**Background**

We sell robots to plants that bag fertiliser, salt and cement, mostly through the builders of their packing lines. These plants still stack 25 kg bags by hand. They need a floor-mounted, four-axis palletizing robot arm with a fork gripper that takes bags from a roller table and stacks them on pallets.

**Goals**

- Carry 110 kg, gripper included, at 2.4 m from the waist axis.
- Take two 25 kg bags together and release each by itself. Bags are up to 600 × 350 mm and 75 to 105 mm thick.
- Keep bags level, and let them drop no more than 100 mm.
- Stack to 1.1 m, pallet included, out to 1.8 m from the axis.
- Swing through 300° at 130°/s and turn the tool at 350°/s. Bags lie lengthwise or crosswise; which end leads does not matter.
- Hold the bags if power or air fails.
- Survive a full-speed overrun without the arm striking itself.
- Let a fitter release each axis with the drives off.

**Constraints**

- 600 robots a year.
- The table's rollers stand 77 mm apart, with 40 mm clear between them and 100 mm open below the bags.
- Supply: 400 V, 3.67 kW on the normal cycle, and air at 6 bar. The control cabinet is a separate product.
- Tool flange to ISO 9409-1-100-6-M8, so that other grippers fit.
- The arm is washed down and must reach IP67; the gripper may be open.
- Base within 1,000 × 700 mm of floor; robot and gripper under 1,100 kg.
- Plants move it with a truck whose forks measure 100 × 40 mm.
- We have machining, sheet metal, welding, moulding and electronics assembly, and regular suppliers of castings, forgings, extrusions, plastics, rubber, drives, bearings and pneumatics.

## Design

**What 110 kg at 2.4 m asks**

I choose a lower arm of 945 mm and an upper arm of 1,025 mm. The controller stops them 20° short of straight, where shoulder and wrist are 1,940 mm apart. With the shoulder 260 mm in front of the waist axis and the flange 210 mm beyond the wrist, that gives 2,410 mm.

About 210 kg hangs from the elbow: payload, upper arm, wrist and links. That is 210 × 9.81 × 0.945 = 1,950 Nm at the shoulder, and the lower arm's own weight brings it to 2,480 Nm. The upper arm's axis needs 1,360 Nm, of which the payload makes 110 × 9.81 × 1.025 = 1,110 Nm.

**Keeping the bag level without a fifth drive**

A driven tilt axis would hold 110 × 9.81 × 0.21 = 227 Nm at rest and three times that in a 2 g stop. It would need another motor and reducer at the arm's end. Two parallelograms do it with a rocker and two links instead. Their levers never fall under 140 mm at the lower link and 114 mm at the upper one, so neither comes near a dead point.

The upper link carries 1,079 × 210 / 114 = 2 kN at rest and up to 10 kN in a stop. Its 25 × 3 mm tube buckles at about 25 kN over 1,025 mm.

**The elbow's drive stays at the shoulder**

A motor and reducer at the elbow weigh 58 kg and would ask 540 Nm more of the shoulder. Leaving out the push rod and the arm's tail returns about 200 Nm, so most of the 420 Nm to spare would be gone. So both drives sit on the frame's cheeks, one turning the lower arm and one a 350 mm crank with a push rod.

The 20° limit keeps the rod's lever at 350 × sin 20° = 120 mm, and its force at 1,360 / 0.12 = 11 kN. At 10° the force would double. A spherical roller bearing between crank and lower arm passes the rod's force across, so it hardly tilts the reducers.

**Four drives**

The three main axes each have a 5 kW motor of 17 Nm, all alike; the tool has one of 3.2 Nm. All have brakes and resolvers and run to 4,500 rpm.

- Waist: 162:1, 17 × 162 × 0.8 = 2,200 Nm. Arms and payload have an inertia of about 1,000 kg m² at full reach, so the 5,000 Nm peak reaches 145°/s in about half a second.
- Both arms: 201:1, 17 × 201 × 0.85 = 2,900 Nm, with a 7,000 Nm peak.
- Tool: 57:1, 3.2 × 57 × 0.85 = 155 Nm. Gripper and bags have about 17 kg m², so the 460 Nm peak gives 27 rad/s².

At 110°/s the shoulder motor runs at 3,690 rpm, where 5 kW leaves 13 Nm, or 2,200 Nm at the arm. Lifting at full reach and full speed therefore uses short-time overload.

**A waist that turns 330° round its own cables**

A motor on the axis would push the cables outside, where a loop at 300 mm radius must follow 1.7 m of arc. I put the motor beside the axis and use a hollow reducer. Ten strands, 58 mm across together, rise through a steel tube of 64 mm bore. About 1 m of each lies loose in the base and shares the twist.

**Castings and pivots**

Base, frame, arms, crank and push rod are ductile iron sand castings; 600 sets a year keep the patterns in steady use. Cores make the arms hollow boxes. In a 2 g stop the upper arm sees about 4 kNm beside its first window, some 16 MPa, so stiffness and the foundry's wall of about 10 mm decide, not strength. Rocker and tilt housing are cast aluminium, to spare weight at elbow and wrist.

The five main pivots run on pairs of tapered roller bearings. At four of them two journals meet in the middle, so the tie bolt clamps steel on steel and a shim sets the preload; the rocker's is set by a ring nut. Each eye is bored from both sides, because its bearing cups stand on shoulders.

**Forks that open between rollers**

One long pair of forks would drop both bags together. Two units, each with its own pair, release them separately. Each fork has nine tines at the table's 77 mm pitch. The units stand 700 mm apart, 7 mm more than nine pitches, so each sits 3.5 mm off the rollers' grid. A 12 mm tine then still has 10.5 mm on its tighter side.

The tines reach 170 mm inward. As a fork opens through 50°, its tips pass 76 mm below the bag's underside, so the bag drops that far. Beside a bag already laid the tips must pass over that one too, and the drop grows by its thickness. Longer tines would carry more of the bag and drop it further. A 50 mm cylinder at 6 bar pushes with 1,175 N on an 85 mm lever, which shuts a fork with 100 Nm. A press pad with 50 mm of stroke steadies the bag.

The frame is slotted aluminium profile and plate, because its mass comes off the payload.

**When an axis overruns**

Eight polyurethane buffers end the travel of the two arms. At 110°/s the mass at the elbow carries ½ × 210 × 1.81² = 344 J; with lower arm and rotor I estimate 690 J, plus the work of weight. The buffers should stop this at about half their height and are then renewed. At the waist a 40 mm pin in a soft sleeve meets a lug on the base. A full-speed overrun of 3.3 kJ bends the pin, which is replaced.

**Water, air and wiring**

Shaft seals guard the main pivots, O-rings the drives, and foam gaskets the base's three covers. Wash water that enters the upper arm or wrist leaves through drains. Four strands run up the arms to the wrist and are gripped in rubber on both sides of each joint. One hose clip, one cable clamp, one air fitting and one plug free the gripper's supply; four screws then free the gripper from its adapter.

Without current the valves hold the forks shut; without air a check valve on each fork's cylinder does. Four guarded buttons on the base each release one brake, and only while the cabinet's service key is turned, because a released arm sinks.

**Order of assembly and service**

Frame, cable tube and waist reducer go onto the base as one unit, bolted from below. Lower arm and crank follow together, then their reducers and motors, upper arm, push rod, rocker, wrist, links, wiring and gripper. The tines go on last, when no screw behind them is left to drive. Journals have threads by which they are drawn out.

**Check against the brief**

- Payload and reach: met, 2,410 mm, with 2,480 Nm at rest against 2,900 Nm; in motion the drive also uses its 7,000 Nm peak. Two bags within those 110 kg: met on paper, still to be weighed. A count of the gripper's pieces comes to 58 kg, and 58 + 50 = 108 kg. Its tines are 12 mm wide for this reason: at 16 mm they would weigh 13 kg instead of 10, and the load would be 111 kg, 1 kg over.
- Stack: met. To pass over bags already laid in the last layer, the flange must stand 1,100 + 76 + 382 = 1,558 mm high; at 1.8 m it reaches 1,666 mm.
- Swing: met, 330° at 145°/s. Tool speed: met, 400°/s. The gripper's hose allows a quarter turn each way, just enough for every bag direction, with no margin.
- Bags: met, 388 mm between the forks, 700 mm from unit to unit, and 67 to 117 mm under the pads. Each bag has its own forks. Drop: met on a clear layer, 76 mm; missed beside a bag already laid, where it comes to 181 mm with the thickest bags. Will your bags stand that? If not, the forks must give way to tines that draw out on the bag's free side. These have to be worked out and may weigh more, with only 2 kg to spare, and whether your roller table leaves them a bag's width of room beside the bag must be checked.
- Roller table: gaps and depth met, 10.5 mm beside the 12 mm tines and 76 mm of the open 100 mm used. Width not shown: the open forks span 594 mm at the rollers' top. How much is free between your table's side frames? If it is less, the forks must open less wide or the table must be widened.
- Level: met, as each link is as long as the arm beside it.
- Holding without power or air: provided for, leakage to be tested. Brake release: met.
- Overrun: to be tested. In some directions less than 1° remains before other pieces meet.
- IP67 and 3.67 kW: to be tested. The supply is 400 V and 6 bar as given.
- Tool flange: met, six M8 on 100 mm.
- Floor: met, 812 × 570 mm; the turning frame sweeps wider above it.
- Mass: met, 983 kg by estimate.
- Fork truck: met, pockets of 130 × 50 mm inside.
- Volume: the processes suit 600 a year.

One trade-off remains: the waist's oil seal is reached from under the base, so renewing it means lifting the robot off the floor. Nobody may work under a hanging robot, so it must come with a stand to which the base is bolted first; the stand's safety against tipping has to be worked out.

The model that follows has neither the stand nor tines that draw out. We can't release the robot until the stand is done, nor the gripper until its open forks are shown to fit your table, and you have accepted the drop or new tines keep it within 100 mm.

design.py (build123d, millimetres) builds the pieces and their assembly, and ends with product, the parts list, where each made piece names the folder of its shop programs. Its other words: bodies: what moves as one, the first standing still; joins: how the copies of a body hold; joints: a tree, each at 0 in the pose drawn; loops: pins that close a linkage; couples: gears, screws, belts and cables; cables: drawn only; order: each copy with the way it comes from, and how far; show: about six seconds of the product at work; stands: false if it is held, hung or bolted down; mounted: what a wall, door or bench holds; carries: the load of its use; yearly: how many are made in a year; spec: the ratings, loads, sizes and flows of such a product; drives: what moves each axis; tools: tool points with their payload; tolerances: datums, sizes and fits that matter, by piece. Part 1 of 5:

FILE: design.py
"""Four-axis palletizing robot, 110 kg at 2.4 m, with a double fork gripper for bags."""

import math
from collections import defaultdict
from functools import cache
from typing import NamedTuple

from build123d import *


# ---------------------------------------------------------------- sizes

# Axes and links
SHOULDER_X = 260
SHOULDER_Z = 600
LOWER_L, UPPER_L, CRANK_L = 945, 1025, 350
FLANGE_X, FLANGE_DROP = 210, 155
HORN = Vector(-295, 0, 115)  # lower link's pivots, from shoulder and elbow
LUG = Vector(262, 0, 225)  # upper link's pivots, from elbow and wrist
AXIS_2, AXIS_3, AXIS_4 = -18, 19, -3
RANGE_1, RANGE_2, RANGE_3, RANGE_4 = (-165, 165), (-40, 85), (-20, 120), (-300, 300)

# Shop allowances
DRAFT, STOCK, BORE_STOCK, LEAD_IN = 1.5, 4, 10, 0.8
SLIP, PRESS, RUN, SQUEEZE = 0.03, 0.06, 0.1, 0.6  # on the diameter; SQUEEZE is for soft caps
PITCH = {3: 0.5, 4: 0.7, 5: 0.8, 6: 1, 8: 1.25, 10: 1.5, 12: 1.75, 16: 2, 18: 1.5}
TAP_DRILL = {3: 2.5, 4: 3.3, 5: 4.2, 6: 5, 8: 6.8, 10: 8.5, 12: 10.2, 16: 14, 18: 16.5}
CLEAR = {3: 3.4, 4: 4.5, 5: 5.5, 6: 6.6, 8: 9, 10: 11, 12: 13.5, 16: 17.5}
CORD, GROOVE_W, GROOVE_DEPTH = 3, 4.2, 2.4  # O-rings
FORK_GAP = 4  # from a cored fork to the eye that swings in it

# Base
BASE_REAR, BASE_FRONT, BASE_HALF, FOOT_H = -490, 320, 285, 55
BOX_FRONT, BOX_H = -180, 138
SOLE_Z, PAD_D = 3, 68  # the base stands on four machined pads
NECK_R, NECK_H, WAIST_SEAT_Z = 230, 255, 160
FLOOR_BOLTS = [(x, side * y) for x, y in ((-135, 248), (215, 205)) for side in (-1, 1)]  # M24
LID_X, LID_W, LID_L = -343, 146, 536
PLUG_X, PLUG_Z, PLUG_W, PLUG_H = -457, 70, 320, 112
SHEET, PLUG_T, GASKET, GASKET_SET, GASKET_STOP_D = 3, 4, 3, 2, 10  # closed-cell foam, squeezed down to steel rings
BELLY_D, BELLY_Z, BELLY_PCD = 440, 10, 420
BOARD_Z, BOARD_T = 36, 1.6
MEASURE_Y, MEASURE_SIZE = -160, (90, 140)
BRAKE_Y, BRAKE_SIZE = 165, (90, 110)
BOARD_MARGIN, BATTERY_Y, BATTERY_SPAN = 8, -62, 74
RESOLVER_PLUGS, LINK_PLUG, BATTERY_PLUG = [(33, y) for y in (-39, -13, 13, 39)], (-33, 40), (0, 60)
BUTTON_PLUGS, BRAKE_SUPPLY_PLUG, BRAKE_PLUG = [(-33, y) for y in (-27, -9, 9, 27)], (0, -45), (33, 0)
GUARD_D, GUARD_H, GUARD_T = 27, 13, 1.5  # the cup round each brake button
PANEL_NECK_L, FLAT_SEAL, PANEL_SEAL = 18, 1, 0.8  # all that sits on the plug plate has a flat seal: free, and squeezed
TUBE_D, TUBE_BORE, TUBE_L, TUBE_TRACK = 78, 64, 219, 30
TUBE_SEAL_D, TUBE_SEAL_H, TUBE_SEAL_Z, TUBE_LEAD_IN = 75, 10, 116, (70.5, 6)  # DIN 3760 75 x 100 x 10, fitted from the belly
DRAIN_ANGLE, DRAIN_Z, DRAIN_D, WEEP_ANGLE = 60, 135, 18, 120  # the drain reaches down to the seal
BELLY_ROOF, HARNESS_CLAMP, HARNESS_FOOT = 114, Vector(-165, 0, 66), (48, 32, 6)  # the foot's screws, underside and thickness
STOP_BLOCK_ANGLES, STOP_BLOCK_STEP = (24, 39, 54), 15
LIFTING_LUG, LABEL_HOLES = (-225, 117), [(-341, 83), (-406, 33)]
LIFTING_Y, LIFTING_FACE, LIFTING_THREAD = 279, 38, 25  # for M12 swivel hoist rings with a shank of 21, which may be pulled sideways

# Frame
DECK_LOW, DECK_Z, CHIN_Z = 262, 330, 293
CHEEK_IN, CHEEK_OUT, GEAR_SEAT = 178, 223, 205
WAIST_MODULE, CENTRE_TEETH, PINION_TEETH = 1.5, 162, 18
WAIST_CENTRES, MOTOR_1_ANGLE = WAIST_MODULE * (CENTRE_TEETH + PINION_TEETH) / 2, 97
MOTOR_1 = Vector(WAIST_CENTRES, 0, 350).rotate(Axis.Z, MOTOR_1_ANGLE)
CHAMBER_D, CHAMBER_TOP = 304, 300  # the milled room round centre gear and pinion
WAIST_FILLER = Vector(-100, -60, DECK_Z - 2)
POCKET_Y, POCKET_BOLTS, POCKET_BOLT_Z = 236, (-67, 80), 284
POCKET_X, POCKET_TOP, POCKET_TUBE, POCKET_PLATE_T = (-115, 170), 258, (140, 60, 5), 12
POCKET_PLATE_X, POCKET_PLATE_Z, GUSSETS, GUSSET_T = (-112, 150), (215, 304), (-28, 48), 6
CABLE_WINDOW_X, CABLE_WINDOW_Z, CABLE_WINDOW, WINDOW_RIM = SHOULDER_X - 8, 382, (78, 42), 8
COVER_D, COVER_T, COVER_BOSS = 324, 22, 30
OIL_PLUG_R, OIL_PLUG_ANGLES = 115, (90, 160, 270)

# End stops, each met within 2 degrees past its range
OVERRUN = 2
# Axis 1: the sleeve takes a light knock. A full-speed overrun, 3.3 kJ, bends the pin 24 degrees at 90 kN and spares its seat; the pin is then renewed.
STOP_R, STOP_ANGLE, STOP_D, STOP_SEAT, STOP_BOSS_D = 272, 45, 40, 90, 84
STOP_HEAD_D, STOP_SCREW_Z, STOP_SLEEVE_D, STOP_SLEEVE_Z = 48, 72, 60, 157
STOP_LUG_HALF, STOP_LUG_Z = 7, 190  # degrees, and its top
# Axes 2 and 3: buffers take a full-speed overrun of arm, rotor and 110 kg, and the work that weight adds, at about half their height
# and before other pieces meet; they are then renewed.
FRAME_SHORE, ARM_SHORE = 95, 90  # Shore A of the buffers on the frame, and of those on the lower arm
DECK_DAMPER, CHEEK_DAMPER, DAMPER_STUD = (80, 63, 12), (63, 32, 10), 16  # diameter, height, thread
ARM_DAMPER, FORK_DAMPER, TAIL_DAMPER = (50, 45, 10), (80, 30, 12), (63, 63, 10)
DAMPER_Z, FRONT_DAMPER_X = 386, 400
FRONT_DAMPER_SEATS = [(FRONT_DAMPER_X, y, DAMPER_Z) for y in (-65, 27)]  # axis 2 forward
REAR_DAMPER_SEATS = [(118, -112, DAMPER_Z), (100, 20, DAMPER_Z)]  # axis 2 back, axis 3 up
DAMPER_CORE = (48, 52)  # hollows the boss that stands over the gear chamber, so that it freezes with the deck
CHEEK_DAMPER_SEAT = Vector(351, 142, 762)  # axis 3 down
# On the lower arm. As the arms close, the upper arm's web meets the fork damper, and then the push rod's eye the small one.
ARM_DAMPER_SEAT, FORK_DAMPER_SEAT, FORK_SHELF_SLOPE, FORK_SHELF_T = Vector(330, 0, 10), Vector(788, 0, -76), 27, 26
ARM_DAMPER_WALL = 24  # the core follows the small damper's boss, so that it freezes with the wall round it
TAIL_DAMPER_SEAT, WIDEST = Vector(680, 66, 8), 161  # a pad on the upper arm's tail meets it at this angle between the arms
HEEL_Y, FINGER_Y = -156, 170  # the ends of the strikers on lower arm and crank

# Setting holes. A pin through the frame locks axes 1 and 3 at 0 and axis 2 at SETTING_2; a two-pronged gauge sets axis 4 at 0
SETTING_D, SETTING_X, SETTING_AT, SETTING_2, GAUGE_D = 8, 212, Vector(-162, 0, -60), -20, 4


class Reducer(NamedTuple):
    """A cycloidal reducer: z = 0 is the underside of its flange, the motor comes from +z."""
    flange_d: float
    pcd: float
    spigot_d: float
    body_d: float
    length: float  # down to the output face
    carrier_d: float
    carrier_pcd: float
    bore: float
    crank_pcd: float
    crank_gear_z: float
    face_seals: tuple  # O-rings in the output face


class Motor(NamedTuple):
    """A servo motor: z = 0 is its flange, the shaft points to -z."""
    width: float
    corner: float
    length: float
    cover: float
    flange_t: float
    spigot_d: float
    pcd: float
    screw: int
    shaft_d: float
    shaft_l: float
    bearing: tuple  # bore, outside and width of the bearing at the drive end
    rear_bearing: tuple  # the same of the other one
    seal: tuple  # outside and width of the lip seal that keeps the reducer's oil out
    sockets: tuple  # threads of the power and the resolver socket
    stator: tuple  # diameter, from and to, of the room for iron and winding
    rotor: tuple  # the same of the stack with its magnets
    brake: tuple  # and of the brake


class Diamond(NamedTuple):
    """A locating pin with a round shank, and a head that is relieved to two lands."""
    d: float
    shank: float
    head: float
    land: float
    waist: float


WAIST_GEAR = Reducer(370, 345, 320, 316, 90, 270, 220, 82, 157, 3, (153, 248))
ARM_GEAR = Reducer(315, 290, 270, 260, 100, 216, 170, 42, 97, -14, (198,))
GEAR_FLANGE_T, GEAR_SPIGOT_H, GEAR_PILOT_D, GEAR_BOLTS, CARRIER_BOLTS = 20, 4, 100, 16, 12
HUB_Y, HUB_PILOT = GEAR_SEAT - ARM_GEAR.length, 6  # faces of lower arm and crank, and the depth of their pilots
# Carriers and tool flange are centred by a pilot and clocked by a diamond pin, whose narrow lands let the two stand 0.1 nearer or further apart.
DIAMOND, SMALL_DIAMOND = Diamond(10, 13, 11, 1.5, 7), Diamond(8, 9, 10, 1.2, 5.5)
DIAMOND_PRESS = 0.02  # H7/p6 on the shank
HUB_PIN = Vector(0, 0, ARM_GEAR.carrier_pcd / 2)
# The main motors have ten poles and tooth coils; their 17 Nm ask 14 kPa of the air gap.
MAIN_MOTOR = Motor(125, 33, 215, 50, 14, 110, 145, 8, 24, 45, (30, 72, 19), (25, 47, 12), (47, 7), (23, 12), (117, 14, 148), (80, 22, 140), (100, 162, 190))
WRIST_MOTOR = Motor(80, 24, 132, 27, 8, 70, 90, 5, 14, 25, (15, 28, 7), (15, 28, 7), (25, 6), (17, 12), (72, 8, 79), (48, 13, 74), (64, 88, 107))
AIR_GAP, RESOLVER_H, MOTOR_SPIGOT_H, BEARING_WALL = 1, 16, 5, 5
SHAFT_SCREW_L = {5: 16, 8: 20}  # a screw of the flange screws' size holds each pinion on its shaft
PINION_HUB_D = 40  # round the main motors' keyed shafts
SOCKET_L, SOCKET_THREAD, MOTOR_PLUG_L = 10, 7, 18

# Arms. Rows are (x along the link, z from, z to, y from, y to, corner radius).
LOWER_ROWS = [(-20, -118, 0, -100, 60, 22), (30, -139, 0, -100, 59, 26), (80, -151, 0, -100, 60, 28), (170, -159, 0, -100, 66, 28),
              (250, -160, 0, -100, 86, 28), (340, -159, 0, -100, 99, 28), (440, -154, 0, -100, 100, 28),
              (540, -145, 2, -100, 100, 28), (640, -131, 8, -100, 100, 26), (740, -111, 19, -100, 100, 20),
              (845, -84, 37, -100, 100, 13), (LOWER_L, -53, 48, -100, 100, 10)]
LOWER_ROOM = [(-40, -90, -20, -60, 40, 14), (20, -113, -21, -59, 38, 14), (80, -128, -22, -60, 38, 14),
              (170, -137, -22, -67, 44, 14), (250, -138, -22, -77, 63, 14), (340, -137, -22, -78, 77, 14),
              (440, -132, -22, -78, 78, 14), (540, -123, -20, -78, 78, 14), (640, -109, -13, -77, 77, 14),
              (730, -92, -4, -64, 64, 14), (830, -66, 8, -40, 40, 14)]
FORK_ROOT, FORK_IN, FORK_OUT = 788, 70, 102
HARNESS_PORT = (345, -92)
DUCT_AT, DUCT_LEAN, DUCT_SIZE, DUCT_BOLTS = (402, FORK_OUT, -158), 9, (505, 84, 46, 2), (70, 370)
ARM_RIB = (755, 775, 36, 85)  # from, to, top, half its length
UPPER_ROWS = [(-CRANK_L, -46, 46, -50, 50, 9), (-265, -8, 122, -50, 50, 9), (-175, 32, 196, -50, 50, 9),
              (-75, 50, 243, -50, 50, 9), (35, 52, 245, -50, 50, 9), (160, 58, 234, -50, 50, 9),
              (300, 70, 217, -50, 50, 9), (430, 58, 199, -50, 50, 9), (570, 36, 176, -50, 50, 9),
              (720, 11, 142, -50, 50, 9), (880, -18, 95, -49, 49, 9), (UPPER_L, -43, 44, -47, 47, 9)]
UPPER_WALL, ELBOW_WEB, ELBOW_DROP, NOSE_D = 10, 58, 52, 94
UPPER_WINDOWS = [(100, 168, 116, -3), (408, 129, 172, -10)]  # x, z, length, slope
UPPER_PADS = [(272, 146), (858, 39)]
UPPER_PORT, UPPER_PORT_SIZE = (915, 30), (70, 44, -14)
UPPER_DRAIN, UPPER_DRAIN_D, UPPER_DRAIN_LEAN = (949, 0, -26), 12, 7  # square to the underside, at the hollow's low end
ROCKER_ROWS = [(-292, 93, 138, -272, -238, 7), (-115, 24, 181, -243, -207, 7), (0, -8, 186, -243, -207, 7),
               (112, 14, 190, -243, -207, 7), (258, 194, 244, -176, -140, 7)]
ROCKER_IN, ROCKER_SEAT, ROCKER_OUT, ROCKER_HUB_D = -121, -230, -253, 98
ROD_SLOT, ROD_EAR, ROD_EYE_D = 35, 62, 102
WRIST_SLOT, WRIST_EAR, POT_Z = 60, 87, -112
ROD_EYE, ELBOW_HUB, NOSE_HALF = ROD_SLOT - FORK_GAP, FORK_IN - FORK_GAP, WRIST_SLOT - FORK_GAP
POT_R, POT_COLLAR_R, MOTOR_WELL_R = 64, 73, 57  # the cored well stands 4 off the corners of the motor's flange
WELL_FLOOR, WELL_SEAL_Z, WELL_DRAIN_D, POCKET_DRAIN_D = 30, 22, 12, 16  # above the reducer's face
POCKET_DRAINS = [(120, y, POT_Z) for y in (-36, 36)]
LUG_FACE, LUG_BACK = -100, -54
POT_RIM_Z, STAY_Y, STAY_TOP = -2, -15, 140  # from its rim the pot's wall sweeps up into the lug's inner side, as a stay against the link's offset pull
BRACKET_Y, BRACKET_T, BRACKET_PAD, BRACKET_BOLTS = -85, 6, (247.5, 153), [(243, 140), (252, 166)]

# The arm harness is gripped in rubber on both sides of each joint
BUNDLE = [(5, -5, 9), (5, 5, 7), (-5, 5, 10), (-5, -5, 7)]  # place and diameter: motor 4, its resolver, air, tool signals
CLAMP_EYE, CLAMP_BORE, CLAMP_HALF, CLAMP_FOOT = Vector(0, 28, 23), 27, 8, 4  # a cable clamp, from its screw
DECK_LANE = sum(y for _, y, _ in REAR_DAMPER_SEATS) / 2
DECK_CLAMP = Vector(215, DECK_LANE - CLAMP_EYE.Y, 385)
ROOT_CLAMP, ROOT_CLAMP_BOLTS, ROOT_CLAMP_FOOT = Vector(LOWER_ROWS[0][0], -22, -46), [(-13, 35), (13, 35)], 8
UPPER_CLAMP, WRIST_CLAMP = (255, 50, 156), (110, WRIST_EAR - 3, -84)
UPPER_WINDOW_W, WINDOW_GROMMET_L = 48, 64


class Taper(NamedTuple):
    """A tapered roller bearing to ISO 355, and the outside of the DIN 3760 seal in front of it."""
    bore: float
    outside: float
    width: float  # over cup and cone
    cup: float
    shoulder: float  # the housing's bore behind the cup
    seal: float


# Pivots
SMALL_TAPER = Taper(40, 68, 19, 14.5, 61, 72)  # 32008 X
LARGE_TAPER = Taper(50, 80, 20, 15.5, 73, 85)  # 32010 X
SEAL_W, CAGE_ROOM = 8, 5
TRACK_UNDER, TRACK_LEAD_IN = 0.15, 4  # a seal's track is h11, and so passes the fork's bore unmarked; its cone starts this much smaller
SHIM = 0.5  # picked to the measured width over a pivot's cones for 2 to 3 kN of preload
PULLER = (40, 1.5, 38.4, 18)  # the thread that draws a journal out: diameter, pitch, core, length
JOURNAL_D, JOURNAL_FLANGE, JOURNAL_SEAT = 52, (68, 5), -24
ELBOW_D, ELBOW_BOLT_SEAT = 60, -16
# At its shortest lever the upper link carries 10 kN in a stop at 2 g, against a static rating of over 50 kN; its pins then bear with 115 MPa.
LINK_BEARING = (25, 47, 30, 29)  # SL04 5005-PP: bore, outside, inner ring's width, outer ring's width
LINK_LAND, LINK_RELIEF = 35, 1.5  # only the inner ring touches the casting
CIRCLIP_GROOVE, CIRCLIP_D, CIRCLIP_T = 45.2, 54, 1.75  # DIN 471, in the outer ring's own two grooves
LOWER_LINK_FACE = -278
EYE_D, EYE_HALF, EYE_NECK, LINK_TUBE = 64, 10.5, 70, (25, 3)
EYE_STOCK, SPIGOT_D, SPIGOT_L = 2.5, LINK_TUBE[0] - 2 * LINK_TUBE[1] - 0.3, 18
PIN_D, PIN_PRESS, PIN_SEAT, PIN_BORE = 24, 0.04, 27, 10.4  # H7/r6
SUPPORT, SUPPORT_Y, SUPPORT_BOSS = (40, 80, 28), 61, (120, 22)  # BS2-2208 between lower arm and crank; its face; its boss and that one's back
SUPPORT_FLOAT = 2  # its inner ring slides on the pin this far either way, so the two reducers alone fix the hubs
CRANK_SEAT_D, CRANK_SEAT_Y = 70, 68

# Wrist drive and tool flange, ISO 9409-1-100-6-M8
WRIST_GEAR_D, WRIST_GEAR_PCD, WRIST_GEAR_H, WRIST_GEAR_FLANGE = 100, 120, 46, 14
DISC_D, DISC_T, DISC_PCD, DISC_RECESS, DISC_RECESS_H = 125, 21, 100, 63, 6
DISC_HUB_D, DISC_HUB_H, DISC_PILOT, DISC_JOINT_Z = 90, 27, 80, 24
DISC_HUB_PCD, DISC_SCREW_Z = 48, 14.5  # eight screws and a dowel; the heads lie under the floor of the recess
ADAPTER_H, ADAPTER_SPIGOT = 28, 5

# Gripper, from the tool flange
BEAM_W, BEAM_H, BEAM_Y, BEAM_L = 30, 60, 45, 980
BEAM_BOLT_X, CROSS_X, END_X = 36, 315, 475
BEAM_DOWEL_X, HOSE_CLAMP_X, WASHER_T = 20, 300, 1.6
CROSS_T, CROSS_HALF, SIDE_Y, SIDE_Z = 20, 135, 115, -130
UNIT_X, PLATE_Z, PLATE_T = 350, -168, 10
SHAFT_D, SHAFT_Y, SHAFT_Z = 20, 200, -203
BLOCK_X, BLOCK_T, BLOCK_W, BLOCK_BOLT, BUSH_D = 112.5, 20, 50, 18, 26
SWING_X, SWING_T, SWING_FACE, SWING_BACK = 136, 20, 35, -20
SWING_PIN_D, SWING_PIN_HOLE = 10.01, 9.98  # 10 P7/m6, pressed through both walls of a swing arm; all of the cylinder's 100 Nm shears it with 64 MPa
TINES, TINE_PITCH, TINE_BAR, TINE_BEND, TINE_DROP, TINE_REACH = 9, 77, (10, 12), 16, -184, 170
LADDER_Y, LADDER_T, LADDER_TOP, LADDER_BARS = 4, 15, -52, (-59, -132)
TINE_BOLTS, SWING_BOLTS = (-61, -119), (-74, -117)
CYLINDER_X, CYLINDER_Z, CYLINDER_D, CYLINDER_REAR, STROKE = (72, 8), -118, 58, -215, 80
CYLINDER_BORE = 50  # ISO 3320
SWIVEL_Y, CYLINDER_FEET = 30, [(x, y) for x in (-9, 9) for y in (52, 80)]
CLEVIS_PIN_D, LEVER_BUSH_D = 10, 12
LEVER_T, LEVER_RISE = 15, CYLINDER_Z - SHAFT_Z
PAD_DROP, PAD_SIZE, PAD_BOLT, PAD_SINK = 107, (70, 220, 8), 22, 4  # for bags of fertiliser, salt or cement, 70 to 110 thick
VALVE_X, VALVE_EAR = 438, 25
REAR_PORT, CHECK_VALVE, SWITCH_Y, PRESSURE_SWITCH = Vector(0, -197, CYLINDER_D / 2), (18, 28), 28, (16, 30)
HOLDER_T, HOSE_D, HOSE_CLIP, HOSE_CLIP_EYE = 5, 19, Vector(78, -18), Vector(0, 18, 11)  # the plate and the clip that hold the yellow hose's end
MANIFOLD_HALF, MANIFOLD_H, OUTLETS, FITTING = (22, 58), 20, [16 * k - 40 for k in range(6)], (14, 18)
JUNCTION_X, JUNCTION_SIZE, JUNCTION_ROW, JUNCTION_PORTS = 150, (54, 124, 18), 13, [18 * k - 45 for k in range(6)]
CORNER, CORNER_W, CORNER_T, CORNER_BOLT, TIE_W = 40, 20, 5, 30, 30

X, Y, Z = Vector(1, 0, 0), Vector(0, 1, 0), Vector(0, 0, 1)
SHOULDER = Vector(SHOULDER_X, 0, SHOULDER_Z)
ELBOW = SHOULDER + Z.rotate(Axis.Y, AXIS_2) * LOWER_L
WRIST = ELBOW + X.rotate(Axis.Y, AXIS_3) * UPPER_L
TAIL = X.rotate(Axis.Y, AXIS_3) * -CRANK_L
FLANGE = WRIST + (FLANGE_X, 0, -FLANGE_DROP)


# ---------------------------------------------------------------- modelling aids

def facing(at, up):
    """The plane through a point that looks along up; its x is the piece's x where that can be."""
    up = Vector(up).normalized()
    return Plane(Vector(at), X if abs(up.X) < 1e-6 else Z.cross(up), up)


def side(y):
    """The upright plane at y, with x to the right and z up."""
    return Plane.XZ.offset(-y)


def ring(at, up, pcd, count, first=None):
    """Points of a bolt circle, which straddles the x axis unless the first angle is given."""
    first = 180 / count if first is None else first
    return [facing(at, up).from_local_coords(X.rotate(Axis.Z, first + 360 * k / count) * (pcd / 2)) for k in range(count)]


def outline(corners, inset=0.0):
    """A closed wire through (x, y, radius) corners, drawn in by inset."""
    points = [Vector(x, y) for x, y, _ in corners]
    sense = math.copysign(1, sum(a.cross(b).Z for a, b in zip(points, points[1:] + points[:1])))
    bends = []
    for k, (_, _, radius) in enumerate(corners):
        here = points[k]
        back, on = (points[k - 1] - here).normalized(), (points[(k + 1) % len(points)] - here).normalized()
        half = math.radians(back.get_angle(on)) / 2
        if not radius:
            bends.append([here])
            continue
        centre = here + (back + on).normalized() * (radius / math.sin(half))
        size = radius - inset * sense * math.copysign(1, on.cross(back).Z)
        touch = [here + back * (radius / math.tan(half)), here, here + on * (radius / math.tan(half))]
        bends.append([centre + (p - centre).normalized() * size for p in touch])
    arcs = [Edge.make_three_point_arc(*bend) for bend in bends if len(bend) > 1]
    return Wire([Edge.make_line(a[-1], b[0]) for a, b in zip(bends, bends[1:] + bends[:1])] + arcs)


def oblong(x0, x1, y0, y1, radius=0):
    return [(x0, y0, radius), (x1, y0, radius), (x1, y1, radius), (x0, y1, radius)]


def swung(corners, angle):
    """Corners turned about the origin."""
    return [((p := Vector(x, y).rotate(Axis.Z, angle)).X, p.Y, radius) for x, y, radius in corners]


def slot(x, y, length, width, slope=0):
    """Corners of a round-ended window."""
    corners = oblong(-length / 2, length / 2, -width / 2, width / 2)
    return [(x + (p := Vector(u, v).rotate(Axis.Z, slope)).X, y + p.Y, width / 2 - 1) for u, v, _ in corners]


def prism(plane, corners, height):
    return Solid.extrude(plane * Face(outline(corners)), plane.z_dir * height)


def slab(plane, corners, height, edge=0, draft=DRAFT):
    """An outline drawn from a plane with draft, its far edge rounded."""
    inset = abs(height) * math.tan(math.radians(draft))
    solid = Solid.make_loft([outline(corners), outline(corners, inset).moved(Pos(0, 0, height))], ruled=True)
    if edge:
        solid = solid.fillet(edge, solid.faces().sort_by(Axis.Z)[-1 if height > 0 else 0].edges())
    return plane * solid


def turned(profile, at=(0, 0, 0), up=Z):
    """A solid of revolution from (radius, height) points; a third number rounds that corner."""
    section = Plane.XZ * Face(outline([(*p, 0)[:3] for p in profile]))
    return Solid.revolve(section, 360, Axis.Z).transform_shape(facing(at, up).reverse_transform)


def rod(d, z0, z1, bore=0, at=(0, 0, 0), up=Z):
    return turned([(bore / 2, z0), (d / 2, z0), (d / 2, z1), (bore / 2, z1)], at, up)


def boss(at, up, d, height, edge=0, draft=DRAFT):
    """A cast boss, d across at its root."""
    return turned([(0, 0), (d / 2, 0), (d / 2 - height * math.tan(math.radians(draft)), height, edge), (0, height)], at, up)


def barrel(x, z, d, half, edge=0):
    """A boss to both sides of the parting y = 0."""
    tip = d / 2 - half * math.tan(math.radians(DRAFT))
    return turned([(0, -half), (tip, -half, edge), (d / 2, 0), (tip, half, edge), (0, half)], (x, 0, z), Y)


def brick(x0, x1, y0, y1, z0, z1, radius=0):
    return prism(Plane.XY.offset(z0), oblong(x0, x1, y0, y1, radius), z1 - z0)


def limb(rows, parting=0.0, ruled=False):
    """A link lofted along x. Top and bottom fall away from the parting; None puts that in the middle of each row."""
    sections, slope = [], math.tan(math.radians(DRAFT + 0.5))
    for x, z0, z1, y0, y1, radius in rows:
        mid = (y0 + y1) / 2 if parting is None else parting
        near, far = (mid - y0) * slope, (y1 - mid) * slope
        corners = [(mid, z0, 0), (y1, z0 + far, radius), (y1, z1 - far, radius), (mid, z1, 0), (y0, z1 - near, radius), (y0, z0 + near, radius)]
        sections.append(Plane.YZ.offset(x) * outline(corners))
    return Solid.make_loft(sections, ruled)


class Cut(NamedTuple):
    """A machined feature, at one or more spots on a finished face.

    face, spot: an open or a sunk face; depth is the stock above it. pocket: a milled round.
    channel: a face between two walls. seat: bored H7, with a lead-in. spigot: a round that is left standing.
    drill, ream, tap: through if depth is negative. sink: a counterbore."""
    name: str
    kind: str
    up: Vector
    spots: list
    d: float  # or the two sides of an oblong face
    depth: float
    cored: float = 0  # the hole that is there before, or how wide the room round a spigot is


def drilled_depth(cut):
    """How deep the full diameter of a blind hole's drill goes."""
    return cut.depth + {"tap": 3 * PITCH.get(cut.d, 0), "ream": 2}.get(cut.kind, 0)


def cutter(cut, at):
    """The room that a machined feature takes."""
    if isinstance(cut.d, tuple):
        return prism(facing(at, cut.up), oblong(-cut.d[0] / 2, cut.d[0] / 2, -cut.d[1] / 2, cut.d[1] / 2), cut.depth + 1)
    r, depth = cut.d / 2, abs(cut.depth)
    if cut.kind in ("face", "spot"):
        return rod(cut.d, 0, depth + 1, 0, at, cut.up)
    if cut.kind == "seat":
        return turned([(0, 0), (r + LEAD_IN, 0), (r, -LEAD_IN), (r, -depth), (0, -depth)], at, cut.up)
    if cut.kind == "spigot":
        return rod(cut.cored, -depth, 0, cut.d, at, cut.up)
    if cut.kind in ("pocket", "sink") or cut.depth < 0:
        return rod(cut.d, -depth, 0, 0, at, cut.up)
    core, end = {"tap": TAP_DRILL.get(cut.d, 0) / 2, "ream": r - 0.1}.get(cut.kind, r), drilled_depth(cut)
    step = [(r, -depth), (core, -depth)] if core < r else []
    return turned([(0, 0), (r, 0), *step, (core, -end), (0, -end - core * math.tan(math.radians(31)))], at, cut.up)


def cut_away(*shapes):
    for shape in shapes:
        add(shape, mode=Mode.SUBTRACT)


def blend(body, radius):
    """Fillets the seam that the last feature made."""
    fillet(body.edges(Select.NEW), radius)


def machine(cuts):
    """Takes the features out of the piece that is being built."""
    for cut in cuts:
        cut_away([cutter(cut, at) for at in cut.spots])


def flat_piece(corners, thickness, holes=(), windows=(), cuts=()):
    """A piece of plate: its outline, (x, y, d) holes, windows and machined features."""
    with BuildPart() as plate:
        with BuildSketch():
            add(Face(outline(corners)))
            for window in windows:
                add(Face(outline(window)), mode=Mode.SUBTRACT)
            for x, y, d in holes:
                with Locations((x, y)):
                    Circle(d / 2, mode=Mode.SUBTRACT)
        extrude(amount=thickness, dir=Z)
        machine(cuts)
    return plate.part


def round_piece(profile, cuts=()):
    """A piece revolved about z from (radius, z) points."""
    with BuildPart() as piece:
        with BuildSketch(Plane.XZ):
            add(Face(outline([(*p, 0)[:3] for p in profile])))
        revolve(axis=Axis.Z)
        machine(cuts)
    return piece.part


def pin_seat(at, up, wall=None):
    """Land, seat and thread for a link pin; where the wall is given, the thread runs right through."""
    return [Cut("link bearing's land", "spigot", up, [at], LINK_LAND, LINK_RELIEF, 72), Cut("link pin seat", "seat", up, [at], PIN_D, PIN_SEAT + 1),
            Cut("link pin thread", "tap", up, [Vector(at) - up * (PIN_SEAT + 1)], 10, PIN_SEAT + 1 - wall if wall else 21)]


def hub_cuts(up):
    """The face that an arm reducer's carrier is screwed to."""
    at = up * HUB_Y
    return [Cut("hub face", "spot", up, [at], 236, STOCK), Cut("carrier pilot", "seat", up, [at], GEAR_PILOT_D, HUB_PILOT),
            Cut("carrier threads", "tap", up, ring(at, up, ARM_GEAR.carrier_pcd, CARRIER_BOLTS), 12, 25),
            Cut("diamond pin hole", "ream", up, [at + HUB_PIN], DIAMOND.d, DIAMOND.shank)]


def ear_cuts(x, ear, face_d=118):
    """Outer faces and the line bore of a fork that takes two journals."""
    return [*(Cut("ear face", "spot", up, [X * x + up * ear], face_d, STOCK) for up in (-Y, Y)),
            Cut("journal bores", "seat", -Y, [(x, -ear, 0)], JOURNAL_D, 2 * ear),
            Cut("lead-in", "seat", Y, [(x, ear, 0)], JOURNAL_D, 1, JOURNAL_D)]


def grease_way(spots, up, wall):
    """A nipple's thread, and the way on to the room between a pivot's two bearings"""
    mouths = [Vector(at) + up for at in spots]
    return [Cut("nipple thread", "tap", up, mouths, 6, 8), Cut("grease way", "drill", up, mouths, 3, -wall - BORE_STOCK)]


def eye_core(x, half, bearing):
    return rod(bearing.outside - BORE_STOCK, -half - STOCK, half + STOCK, 0, X * x, Y)


def taper_seat(at, up, bearing, mouth_d, mouth_depth):
    """Three steps in a cored eye: the mouth for a seal or cap, the cup's seat down to its shoulder, and room for the cage."""
    cored, seat = bearing.outside - BORE_STOCK, at - up * mouth_depth
    return [Cut("seal seat", "seat", up, [at], mouth_d, mouth_depth, cored),
            Cut("cup seat", "seat", up, [seat], bearing.outside - PRESS, bearing.width, cored),
            Cut("cage room", "pocket", up, [seat - up * bearing.width], bearing.shoulder, CAGE_ROOM, cored)]


def eye_cuts(x, half, face_d, bearing):
    """Both sides of an eye that takes two tapered bearings back to back, each behind its seal."""
    return [cut for up in (-Y, Y) for cut in (Cut("eye face", "spot", up, [X * x + up * half], face_d, STOCK, bearing.outside - BORE_STOCK),
                                              *taper_seat(X * x + up * half, up, bearing, bearing.seal, SEAL_W))]


# ---------------------------------------------------------------- base

def board_holes(size):
    return [(u * (size[0] / 2 - BOARD_MARGIN), v * (size[1] / 2 - BOARD_MARGIN)) for u in (-1, 1) for v in (-1, 1)]


LID_BOLTS = [(u * (LID_W / 2 - 9), v * (LID_L / 2 - 10) / 3) for u in (-1, 1) for v in (-3, -1, 1, 3)]
PLUG_BOLTS = [(u * (PLUG_W / 2 - 10), v * (PLUG_H / 2 - 9)) for u in (-1, 0, 1) for v in (-1, 1)]
BOARD_POSTS = [(LID_X + x, at + y, BOARD_Z) for at, size in ((MEASURE_Y, MEASURE_SIZE), (BRAKE_Y, BRAKE_SIZE)) for x, y in board_holes(size)]
BATTERY_POSTS = [(LID_X + u * BATTERY_SPAN / 2, BATTERY_Y, BOARD_Z) for u in (-1, 1)]
EARTH_POST = (LID_X - 37, 70, BOARD_Z)
POSTS = [*BOARD_POSTS, *BATTERY_POSTS, EARTH_POST]
HARNESS_POSTS = [HARNESS_CLAMP + (0, v * HARNESS_FOOT[0], sum(HARNESS_FOOT[1:])) for v in (-1, 1)]
DRAIN_WAY, WEEP_WAY = X.rotate(Axis.Z, DRAIN_ANGLE), X.rotate(Axis.Z, WEEP_ANGLE)
DRAIN = DRAIN_WAY * (NECK_R + 4) + Z * DRAIN_Z
LIFTING_POINTS = [(Vector(LIFTING_LUG[0], v * LIFTING_Y, LIFTING_LUG[1]), Y * v) for v in (-1, 1)]
WAIST_BOLT_Z, WAIST_PIN = WAIST_SEAT_Z - 36, Vector(0, WAIST_GEAR.carrier_pcd / 2, WAIST_SEAT_Z)
WAIST_BOLTS = ring((0, 0, WAIST_BOLT_Z), -Z, WAIST_GEAR.carrier_pcd, CARRIER_BOLTS)
BASE_CUTS = [
    Cut("foot pads", "spot", -Z, [(x, y, 0) for x, y in FLOOR_BOLTS], PAD_D + 6, STOCK),
    Cut("belly cover recess", "pocket", -Z, [(0, 0, SOLE_Z)], BELLY_D + 4, BELLY_Z - SOLE_Z, 396),
    Cut("belly cover threads", "tap", -Z, ring((0, 0, BELLY_Z), -Z, BELLY_PCD, 6), 6, 13),
    Cut("guide sleeve seats", "seat", -Z, [(-135, y, 0) for y in (-248, 248)], 45, 12),
    Cut("waist bolt faces", "sink", -Z, [p - Z * 11 for p in WAIST_BOLTS], 24, 11),
    Cut("waist bolt holes", "drill", -Z, WAIST_BOLTS, CLEAR[12], -41),
    Cut("tube seal seat", "seat", -Z, [Z * BELLY_ROOF], GEAR_PILOT_D, TUBE_SEAL_Z + TUBE_SEAL_H - BELLY_ROOF, 88),
    Cut("harness posts", "sink", -Z, [p - Z * 3 for p in HARNESS_POSTS], 24, 3),
    Cut("harness clamp threads", "tap", -Z, HARNESS_POSTS, 6, 16),
    Cut("floor bolt holes", "pocket", -Z, [(x, y, 0) for x, y in FLOOR_BOLTS], 28, FOOT_H),
    Cut("waist seat", "spot", Z, [(0, 0, WAIST_SEAT_Z)], 290, STOCK, 88),
    Cut("carrier pilot", "seat", Z, [(0, 0, WAIST_SEAT_Z)], GEAR_PILOT_D, 6, 88),
    Cut("setting hole", "ream", Z, [(SETTING_X, 0, NECK_H)], SETTING_D, 16),
    Cut("diamond pin hole", "ream", Z, [WAIST_PIN], DIAMOND.d, DIAMOND.shank),
    Cut("lid seat", "face", Z, [(LID_X - 4, 0, BOX_H)], (LID_W + 10, LID_L + 10), STOCK),
    Cut("lid threads", "tap", Z, [(LID_X + x, y, BOX_H) for x, y in LID_BOLTS], 6, 13),
    Cut("floor bolt faces", "spot", Z, [(x, y, FOOT_H - 3) for x, y in FLOOR_BOLTS], 52, 3, 28),
    Cut("board posts", "sink", Z, [Vector(p) + Z * 3 for p in POSTS], 24, 3),
    Cut("board threads", "tap", Z, BOARD_POSTS + BATTERY_POSTS, 4, 10),
    Cut("earth thread", "tap", Z, [EARTH_POST], 5, 13),
    Cut("oil drain", "drill", DRAIN_WAY, [DRAIN], TAP_DRILL[DRAIN_D], TUBE_D / 2 - NECK_R),
    Cut("drain thread", "tap", DRAIN_WAY, [DRAIN], DRAIN_D, 14),
    Cut("weep hole of the well", "drill", WEEP_WAY, [WEEP_WAY * (NECK_R + 3) + Z * 157], 8, -55),
    *(Cut("stop block thread", "tap", way, [way * (NECK_R + 2) + Z * 228], 12, 18)
      for way in (X.rotate(Axis.Z, v * a) for v in (-1, 1) for a in STOP_BLOCK_ANGLES)),
    *(Cut("hoist ring face", "spot", up, [at], LIFTING_FACE, STOCK) for at, up in LIFTING_POINTS),
    *(Cut("hoist ring thread", "tap", up, [at], 12, LIFTING_THREAD) for at, up in LIFTING_POINTS),
    Cut("label threads", "tap", -Y, [(x, -BASE_HALF, z) for x, z in LABEL_HOLES], 6, 10),
    Cut("plug plate seat", "channel", -X, [(PLUG_X, 0, PLUG_Z)], (PLUG_W + 6, BOX_H), STOCK),
    Cut("plug plate threads", "tap", -X, [(PLUG_X, y, PLUG_Z + z) for y, z in PLUG_BOLTS], 6, 13),
]


@cache
def base_body():
    sole = Plane.XY.offset(SOLE_Z)
    foot = [(BOX_FRONT - 60, -BASE_HALF + 1, 20), (205, -BASE_HALF + 1, 70), (BASE_FRONT, -170, 70),
            (BASE_FRONT, 170, 70), (205, BASE_HALF - 1, 70), (BOX_FRONT - 60, BASE_HALF - 1, 20)]
    with BuildPart() as body:
        add(slab(sole, foot, FOOT_H - SOLE_Z, 7))
        add([boss((x, y, SOLE_Z), -Z, PAD_D, SOLE_Z + STOCK, draft=5) for x, y in FLOOR_BOLTS])
        add(slab(sole, oblong(BASE_REAR, BOX_FRONT, -BASE_HALF, BASE_HALF, 22), BOX_H - 3 - SOLE_Z, 10))
        blend(body, 14)
        add(slab(Plane.XY.offset(BOX_H - 8), oblong(LID_X - LID_W / 2, LID_X + LID_W / 2, -LID_L / 2, LID_L / 2, 8), 8 + STOCK))
        add(turned([(0, 40), (NECK_R + 22, 40), (NECK_R + 3, 130, 80), (NECK_R - 1, NECK_H, 6), (0, NECK_H)]))
        blend(body, 10)
        flank = math.tan(math.radians(STOP_LUG_HALF))
        lug = [(x, v * x * flank, 6) for v in (-1, 1) for x in (NECK_R - 10, STOP_R + 34)[::-v]]
        add(slab(Plane.XY.offset(STOP_LUG_Z), swung(lug, STOP_ANGLE + 180), FOOT_H - 5 - STOP_LUG_Z, draft=-DRAFT))
        for v in (-1, 1):
            add(slab(Plane.XY.offset(LIFTING_LUG[1]), slot(LIFTING_LUG[0], v * (BASE_HALF - 18), 56, 29), 28, 9))
            for angle in (STOP_BLOCK_ANGLES[0] - STOP_BLOCK_STEP, *STOP_BLOCK_ANGLES):  # notches that key the stop blocks
                notch = swung(oblong(NECK_R - 9, NECK_R + 15, -9, 9, 4), v * (angle + STOP_BLOCK_STEP / 2))
                cut_away(slab(Plane.XY.offset(NECK_H + 1), notch, -50))
    return body.part


@cache
def base_rooms():
    """The well for the reducer; and the belly, cable tunnel and board box."""
    well = turned([(0, WAIST_SEAT_Z + STOCK), (138, WAIST_SEAT_Z + STOCK), (141, 152, 4), (192, 152, 10), (196, NECK_H + 1), (0, NECK_H + 1)])
    with BuildPart() as room:
        add(turned([(0, -STOCK), (198, -STOCK), (198, 32, 4), (215, 36, 10), (200, BELLY_ROOF, 20), (44, BELLY_ROOF), (44, WAIST_SEAT_Z + STOCK), (0, WAIST_SEAT_Z + STOCK)]))
        add(prism(Plane.YZ.offset(-270), oblong(-60, 60, 28, 100, 15), 110))
        half = [(-432, 194, 12), (BASE_REAR + 28, 194, 14), (BASE_REAR + 28, 262, 14), (-204, 262, 14), (-204, 142, 30), (-256, 50, 60)]
        box = prism(Plane.XY.offset(24), [*half, *((x, -y, r) for x, y, r in reversed(half))], 88)
        add(box.fillet(10, box.edges().filter_by(Plane.XY)))
        add(brick(LID_X - 54, LID_X + 54, -246, 246, 100, BOX_H + STOCK, 12))
        add(prism(Plane.YZ.offset(PLUG_X - STOCK), oblong(-138, 138, PLUG_Z - 36, PLUG_Z + 36, 10), 45 + STOCK))
        add(brick(PLUG_X - 50, PLUG_X - STOCK, -170, 170, SOLE_Z, BOX_H + STOCK, 6))
        cut_away([boss((x, y, 23), Z, 20, BOARD_Z - 21, draft=16) for x, y, _ in POSTS])
        cut_away([boss((x, y, BELLY_ROOF + 1), -Z, 23, BELLY_ROOF + 3 - z, draft=8) for x, y, z in HARNESS_POSTS])
        cut_away([boss(at, -up, 36, LIFTING_THREAD + 16, 6) for at, up in LIFTING_POINTS])  # keeps those threads blind
    return well, room.part


def make_base():
    with BuildPart() as base:
        add(base_body())
        cut_away(*base_rooms())
        machine(BASE_CUTS)
    return base.part


# ---------------------------------------------------------------- frame

WAIST_FLANGE_Z = WAIST_SEAT_Z + WAIST_GEAR.length + GEAR_FLANGE_T
RECESS_D, CHAMBER_CORE = ARM_GEAR.flange_d + 2, CHAMBER_D - 2 * STOCK
DAMPER_SEATS = FRONT_DAMPER_SEATS + REAR_DAMPER_SEATS
DECK_POST = DECK_CLAMP + Y * (CLAMP_EYE.Y / 2)
STOP = X.rotate(Axis.Z, STOP_ANGLE) * STOP_R + Z * DECK_LOW
STOP_SCREW = STOP + (0, STOP_BOSS_D / 2, STOP_SCREW_Z)
FRAME_CUTS = [
    Cut("waist reducer face", "pocket", -Z, [(0, 0, DECK_LOW)], WAIST_GEAR.flange_d + 4, WAIST_FLANGE_Z - DECK_LOW, CHAMBER_CORE),
    Cut("waist reducer pilot", "seat", -Z, [(0, 0, WAIST_FLANGE_Z)], WAIST_GEAR.spigot_d, GEAR_SPIGOT_H, CHAMBER_CORE),
    Cut("gear chamber", "pocket", -Z, [(0, 0, WAIST_FLANGE_Z)], CHAMBER_D, CHAMBER_TOP - WAIST_FLANGE_Z, CHAMBER_CORE),
    Cut("waist reducer threads", "tap", -Z, ring((0, 0, WAIST_FLANGE_Z), -Z, WAIST_GEAR.pcd, GEAR_BOLTS), 12, 23),
    Cut("stop pin face", "spot", -Z, [STOP], STOP_BOSS_D + 4, STOCK),
    Cut("stop pin seat", "seat", -Z, [STOP], STOP_D, STOP_SEAT),
    Cut("stop pin screw", "tap", Y, [STOP_SCREW], 10, (STOP_D - STOP_BOSS_D) / 2 - 2),
    Cut("setting hole", "ream", -Z, [(SETTING_X, 0, CHIN_Z + 2)], SETTING_D, CHIN_Z + 2 - DECK_Z),
    Cut("oil filler face", "sink", Z, [WAIST_FILLER + Z * 2], 22, 2),
    Cut("oil filler thread", "tap", Z, [WAIST_FILLER], 12, -28),
    Cut("motor pad", "spot", Z, [MOTOR_1], 172, STOCK),
    Cut("motor pilot", "seat", Z, [MOTOR_1], MAIN_MOTOR.spigot_d, 6),
    Cut("pinion passage", "pocket", Z, [MOTOR_1 - Z * 6], 46, 46),
    Cut("motor threads", "tap", Z, ring(MOTOR_1, Z, MAIN_MOTOR.pcd, 4), 8, 18),
    Cut("cable tube face", "spot", Z, [(0, 0, DECK_Z - 2)], 92, 2, 68),
    Cut("cable tube seat", "seat", Z, [(0, 0, DECK_Z - 2)], TUBE_D, 28, 68),
    Cut("rear damper faces", "spot", Z, REAR_DAMPER_SEATS, DECK_DAMPER[0] + 10, STOCK),
    Cut("front dampers' ledge", "spot", Z, FRONT_DAMPER_SEATS, DECK_DAMPER[0] + 50, STOCK),
    Cut("damper threads", "tap", Z, DAMPER_SEATS, DECK_DAMPER[2], DAMPER_STUD + 4),
    Cut("cable clamp face", "spot", Z, [DECK_POST], 64, STOCK),
    Cut("cable clamp thread", "tap", Z, [DECK_CLAMP], 6, 14),
    Cut("cheek damper thread", "tap", -X, [CHEEK_DAMPER_SEAT], CHEEK_DAMPER[2], DAMPER_STUD + 3),
    *(cut for up in (-Y, Y) for cut in (
        Cut("reducer recess", "pocket", up, [SHOULDER + up * CHEEK_OUT], RECESS_D, CHEEK_OUT - GEAR_SEAT - STOCK, RECESS_D - BORE_STOCK),
        Cut("reducer face", "spot", up, [SHOULDER + up * GEAR_SEAT], RECESS_D, STOCK, 250),
        Cut("reducer bore", "seat", up, [SHOULDER + up * GEAR_SEAT], ARM_GEAR.body_d, GEAR_SEAT - CHEEK_IN, 250),
        Cut("reducer threads", "tap", up, ring(SHOULDER + up * GEAR_SEAT, up, ARM_GEAR.pcd, GEAR_BOLTS), 12, CHEEK_IN - GEAR_SEAT),
        Cut("setting hole", "ream", up, [SHOULDER + SETTING_AT + up * CHEEK_OUT], SETTING_D, CHEEK_IN - CHEEK_OUT),
        Cut("fork pocket pad", "face", up, [up * POCKET_Y + (15, 0, POCKET_BOLT_Z)], (260, 60), STOCK),
        Cut("fork pocket threads", "tap", up, [up * POCKET_Y + (x, 0, POCKET_BOLT_Z) for x in POCKET_BOLTS], 16, 27))),
    Cut("horn face", "spot", -Y, [SHOULDER + HORN + Y * LOWER_LINK_FACE], 66, STOCK),
    *pin_seat(SHOULDER + HORN + Y * LOWER_LINK_FACE, -Y),
    Cut("lifting eye thread", "tap", -Y, [(78, -CHEEK_OUT - 4, 452)], 12, 22),
]


def cable_window(margin=0):
    return slot(CABLE_WINDOW_X, CABLE_WINDOW_Z, *(size + 2 * margin for size in CABLE_WINDOW))

@cache
def frame_body():
    foot = [(80, CHIN_Z, 14), (386, CHIN_Z, 28)]
    near = [*foot, (468, 560, 170), (486, 803, 185), (-66, 760, 34), (-70, 694, 36), (80, 525, 110)]
    far = [*foot, (472, 560, 170), (452, 700, 60), (418, 742, 30), (408, 792, 16), (80, 780, 165)]
    deck = [(-108, -CHEEK_OUT + 1, 25), (150, -CHEEK_OUT + 1, 20), (204, -70, 120), (204, 70, 120),
            (150, CHEEK_OUT - 1, 20), (-108, CHEEK_OUT - 1, 25), (-200, 70, 200), (-200, -70, 200)]
    with BuildPart() as body:
        add(slab(side(-CHEEK_IN), near, CHEEK_OUT - CHEEK_IN, 10))
        add(slab(side(CHEEK_IN), far, CHEEK_IN - CHEEK_OUT, 10))
        add(slab(Plane.XY.offset(DECK_LOW), deck, DECK_Z - DECK_LOW, 10))
        blend(body, 8)
        add(prism(side(200), [(120, CHIN_Z + 2, 0), (383, CHIN_Z + 2, 20), (393, DECK_Z, 8), (120, DECK_Z, 0)], 400))
        add(turned([(0, 0), (34, 0), (29, 24, 30), (27, -LOWER_LINK_FACE + STOCK - 210), (0, -LOWER_LINK_FACE + STOCK - 210)],
                   SHOULDER + HORN - Y * 210, -Y))
        add(boss((78, -CHEEK_IN, 452), -Y, 38, CHEEK_OUT - CHEEK_IN + 4, 3))
        add(boss(MOTOR_1 - Z * 40, Z, 168, 40 + STOCK))
        blend(body, 6)
        for x, y, z in REAR_DAMPER_SEATS:
            add(boss((x, y, DECK_Z - 5), Z, DECK_DAMPER[0] + 4, z - DECK_Z + 5 + STOCK))
            blend(body, 6)
        (x, near_y, z), (_, far_y, _), half = *FRONT_DAMPER_SEATS, DECK_DAMPER[0] / 2 + 2
        ledge = [(x - half - 34, CHIN_Z + 4, 0), (x - 28, CHIN_Z + 4, 0), (x + half, z - 20, 10), (x + half, z + STOCK, 0), (x - half, z + STOCK, 0)]
        add(prism(side(far_y + half), ledge, far_y - near_y + 2 * half))
        add(slab(Plane.XY.offset(DECK_Z - 5), slot(DECK_POST.X, DECK_POST.Y, 56, 26, 90), DECK_POST.Z - DECK_Z + 5 + STOCK))
        (x, y, z), half = CHEEK_DAMPER_SEAT, CHEEK_DAMPER[0] / 2 + 1
        lug = [(x, y - half, 3), (x + 30, y - half, 8), (x + 64, CHEEK_IN, 0), (x + 50, CHEEK_IN + 20, 0), (x, CHEEK_IN + 20, 0)]
        add(prism(Plane.XY.offset(z - half), lug, 2 * half - 4))
        add(boss(STOP - Z * STOCK, Z, STOP_BOSS_D, STOP_SEAT + STOCK + 8, 10, draft=0))
        for way in (-1, 1):
            add(slab(side(way * 205), oblong(-92, 122, DECK_LOW + 3, 306, 8), -way * (POCKET_Y + STOCK - 205)))
            add(slab(side(way * (CHEEK_OUT - 2)), cable_window(WINDOW_RIM), -way * 6, 3, draft=10))
        cut_away(slab(side(-CHEEK_OUT - 1), oblong(436, 480, 618, 662, 8), -17, 4, draft=6))  # notch of the zero mark
    return body.part


@cache
def frame_rooms():
    """Cored: the gear chamber with the cable passage and the damper boss's hollow, the reducer bores, the cable windows."""
    chamber = turned([(0, DECK_LOW - 1), (CHAMBER_CORE / 2, DECK_LOW - 1), (CHAMBER_CORE / 2, CHAMBER_TOP, 4), (34, CHAMBER_TOP),
                      (34, DECK_Z + 1), (0, DECK_Z + 1)])
    hollow = boss((*REAR_DAMPER_SEATS[1][:2], CHAMBER_TOP - 1), Z, *DAMPER_CORE, 12, draft=3)
    bores = rod(250, -CHEEK_OUT - 1, CHEEK_OUT + 1, 0, SHOULDER, Y)
    windows = [prism(side(way * (CHEEK_OUT + 5)), cable_window(), way * 54) for way in (-1, 1)]
    recesses = [rod(RECESS_D - BORE_STOCK, GEAR_SEAT + STOCK, CHEEK_OUT + 1, 0, SHOULDER, up) for up in (-Y, Y)]
    return chamber, hollow, bores, *recesses, *windows


def make_frame():
    with BuildPart() as frame:
        add(frame_body())
        cut_away(*frame_rooms())
        machine(FRAME_CUTS)
    return frame.part


OIL_PLUGS = [X.rotate(Axis.Z, a) * OIL_PLUG_R + Z * (COVER_T - 2) for a in OIL_PLUG_ANGLES]
COVER_SINK = 10
GEAR_COVER_CUTS = [
    Cut("joint face", "face", -Z, [(0, 0, 0)], (COVER_D + 6, COVER_D + 6), STOCK),
    Cut("reducer pilot", "seat", -Z, [(0, 0, 0)], ARM_GEAR.spigot_d, GEAR_SPIGOT_H, 236),
    Cut("motor pilot", "seat", -Z, [(0, 0, 7)], MAIN_MOTOR.spigot_d, COVER_BOSS - 6, 98),
    Cut("bolt holes", "drill", -Z, ring((0, 0, 0), Z, ARM_GEAR.pcd, GEAR_BOLTS), CLEAR[12], -COVER_T),
    Cut("motor face", "spot", Z, [(0, 0, COVER_BOSS)], 180, STOCK, 98),
    Cut("lead-in", "seat", Z, [(0, 0, COVER_BOSS)], MAIN_MOTOR.spigot_d, 1, MAIN_MOTOR.spigot_d),
    Cut("motor threads", "tap", Z, ring((0, 0, COVER_BOSS), Z, MAIN_MOTOR.pcd, 4), 8, 13),
    Cut("counterbores", "sink", Z, ring((0, 0, COVER_T), Z, ARM_GEAR.pcd, GEAR_BOLTS), 22, COVER_SINK),
    Cut("oil plug faces", "sink", Z, [p + Z * 2 for p in OIL_PLUGS], 22, 2),
    Cut("oil plug threads", "tap", Z, OIL_PLUGS, 12, -16),
]


def gear_cover_body():
    rim, top = COVER_D / 2, COVER_BOSS + STOCK
    return turned([(49, 7), (118, 7, 4), (122, -STOCK), (rim, -STOCK), (rim - 1, COVER_T, 3), (88, COVER_T, 4), (85, top), (50, top)])


def make_gear_cover():
    with BuildPart() as cover:
        add(gear_cover_body())
        machine(GEAR_COVER_CUTS)
    return cover.part


# ---------------------------------------------------------------- arms and linkage

DUCT = Location(Plane(DUCT_AT, X.rotate(Axis.Y, -DUCT_LEAN), Y))
DUCT_HOLES = [(x, -CLAMP_EYE.Y) for x in DUCT_BOLTS]
DUCT_POSTS = [(DUCT * Pos(x, y)).position for x, y in DUCT_HOLES]
STRIKE = DAMPER_Z + DECK_DAMPER[1] - SHOULDER_Z  # the deck dampers' tops, from the shoulder
FORK_SHELF = Location(FORK_DAMPER_SEAT, (0, -FORK_SHELF_SLOPE, 0))
FORK_DAMPER_WAY = -Z.rotate(Axis.Y, -FORK_SHELF_SLOPE)
ROOT_THREADS = [ROOT_CLAMP + (0, y, z) for y, z in ROOT_CLAMP_BOLTS]
LOWER_ARM_CUTS = [
    *hub_cuts(-Y),
    *(Cut("ear face", "spot", up, [X * LOWER_L + up * FORK_OUT], 118, STOCK) for up in (-Y, Y)),
    Cut("journal bores", "seat", -Y, [(LOWER_L, -FORK_OUT, 0)], ELBOW_D, 2 * FORK_OUT),
    Cut("lead-in", "seat", Y, [(LOWER_L, FORK_OUT, 0)], ELBOW_D, 1, ELBOW_D),
    Cut("calibration thread", "tap", -Y, [(168, -132, -126)], 8, 14),
    Cut("duct faces", "spot", Y, DUCT_POSTS, 36, STOCK),
    Cut("duct threads", "tap", Y, DUCT_POSTS, 6, 12),
    Cut("small damper thread", "tap", Z, [ARM_DAMPER_SEAT], ARM_DAMPER[2], -ARM_DAMPER_WALL),
    Cut("tail damper thread", "tap", Z, [TAIL_DAMPER_SEAT], TAIL_DAMPER[2], DAMPER_STUD + 3),
    Cut("fork damper thread", "tap", FORK_DAMPER_WAY, [FORK_DAMPER_SEAT], FORK_DAMPER[2], -FORK_SHELF_T),
    Cut("root clamp threads", "tap", -X, ROOT_THREADS, 6, 14),
    Cut("support bearing face", "spot", Y, [Y * SUPPORT_Y], SUPPORT_BOSS[0] + 4, STOCK),
    Cut("support bearing seat", "seat", Y, [Y * SUPPORT_Y], SUPPORT[1] - 0.03, SUPPORT[2]),  # N7
    Cut("inner ring's relief", "pocket", Y, [Y * SUPPORT_Y], SUPPORT[1] - 14, SUPPORT[2] + SUPPORT_FLOAT),
    Cut("setting hole", "ream", -Y, [SETTING_AT.rotate(Axis.Y, 90 - SETTING_2) + Y * HEEL_Y], SETTING_D, 16),
]


@cache
def lower_arm_body():
    with BuildPart() as body:
        add(limb(LOWER_ROWS))
        add(boss((0, -65, 0), -Y, 256, 37, 6))
        blend(body, 8)
        add(boss((0, -100, 0), -Y, 226, HUB_Y + STOCK - 100))
        add(barrel(LOWER_L, 0, 112, FORK_OUT + STOCK))
        add(boss((168, -80, -126), -Y, 38, 52, 4))
        blend(body, 8)
        add(limb([(x, z0 - 4, z0 + 8, -5, 5, 2) for x, z0, *_ in LOWER_ROWS[2:9]], 1))  # bead down the front
        for post in DUCT_POSTS:
            add(boss(post - Y * 30, Y, 28, 30 + STOCK))
        add(boss(ARM_DAMPER_SEAT - Z * 12, Z, ARM_DAMPER[0] + 10, 12, draft=8))
        add(boss(TAIL_DAMPER_SEAT + Z, -Z, TAIL_DAMPER[0] + 3, 30))
        cut_away(boss(TAIL_DAMPER_SEAT, Z, TAIL_DAMPER[0] + 13, 12, draft=-45))
        for way in (-1, 1):
            add(slab(side(0), oblong(*ARM_RIB[:2], 10, ARM_RIB[2], 6), way * ARM_RIB[3], 3))
        # The heel that meets the rear damper, and the support bearing's boss
        heel = [(-106, STRIKE, 10), (-200, STRIKE, 10), (-200, STRIKE + 30, 10)]
        add(slab(side(-65), swung([(-30, -100, 10), *heel, (-105, 30, 10)], RANGE_2[0] - OVERRUN - 90), 34, 4))
        add(slab(side(-65), swung([(-102, -104, 10), *heel, (-150, -62, 10)], RANGE_2[0] - OVERRUN - 90), -HEEL_Y - 65, 4))
        add(boss(Y * SUPPORT_BOSS[1], Y, SUPPORT_BOSS[0], SUPPORT_Y + 3 - SUPPORT_BOSS[1]))
    return body.part


@cache
def lower_arm_room():
    with BuildPart() as room:
        add(limb(LOWER_ROOM))
        add(prism(Plane.XY.offset(-130), [(FORK_ROOT, -FORK_IN, 45), (1020, -FORK_IN, 0), (1020, FORK_IN, 0), (FORK_ROOT, FORK_IN, 45)], 210))
        add(boss((HARNESS_PORT[0], 50, HARNESS_PORT[1]), Y, 68, 80))
        add(boss(ARM_DAMPER_SEAT - Z * (ARM_DAMPER_WALL + 12), Z, ARM_DAMPER[0] + 20, 12, 6, draft=45))
        cut_away(boss(Y * SUPPORT_BOSS[1], Y, SUPPORT_BOSS[0], SUPPORT_Y), boss(TAIL_DAMPER_SEAT, -Z, 34, DAMPER_STUD + 18, 6, draft=8))
        # In the fork's root the front wall turns in as a shelf for the damper, which lets the upper arm's web pass
        half, wide = FORK_DAMPER[0] / 2 + 2, ELBOW_WEB + FORK_GAP
        shelf = [(-half - 34, 0, 0), (half, 0, 0), (half, FORK_SHELF_T, 10), (-half - 14, FORK_SHELF_T, 20)]
        cut_away(FORK_SHELF * prism(side(FORK_IN), shelf, 2 * FORK_IN))
        add(FORK_SHELF * prism(side(wide), [(-half - 48, -20, 0), (half + 10, -30, 0), (half + 10, 0, 0), (-half - 12, 0, 12)], 2 * wide))
    return room.part


def make_lower_arm():
    with BuildPart() as arm:
        add(lower_arm_body())
        cut_away(lower_arm_room())
        machine(LOWER_ARM_CUTS)
    return arm.part


CRANK_PARTING = ROD_EAR + STOCK
CRANK_CUTS = [*hub_cuts(Y), *ear_cuts(-CRANK_L, ROD_EAR),
              Cut("crank pin face", "spot", -Y, [Y * CRANK_SEAT_Y], SUPPORT[1] + 8, CRANK_SEAT_Y - CRANK_PARTING),
              Cut("crank pin seat", "seat", Y, [Y * (HUB_Y - HUB_PILOT)], CRANK_SEAT_D, HUB_Y - HUB_PILOT - CRANK_SEAT_Y + 2),
              Cut("lead-in", "seat", -Y, [Y * CRANK_SEAT_Y], CRANK_SEAT_D, 1, CRANK_SEAT_D),
              Cut("finger's end", "spot", Y, [SETTING_AT + Y * FINGER_Y], 86, STOCK),
              Cut("setting hole", "ream", Y, [SETTING_AT + Y * FINGER_Y], SETTING_D, 16)]
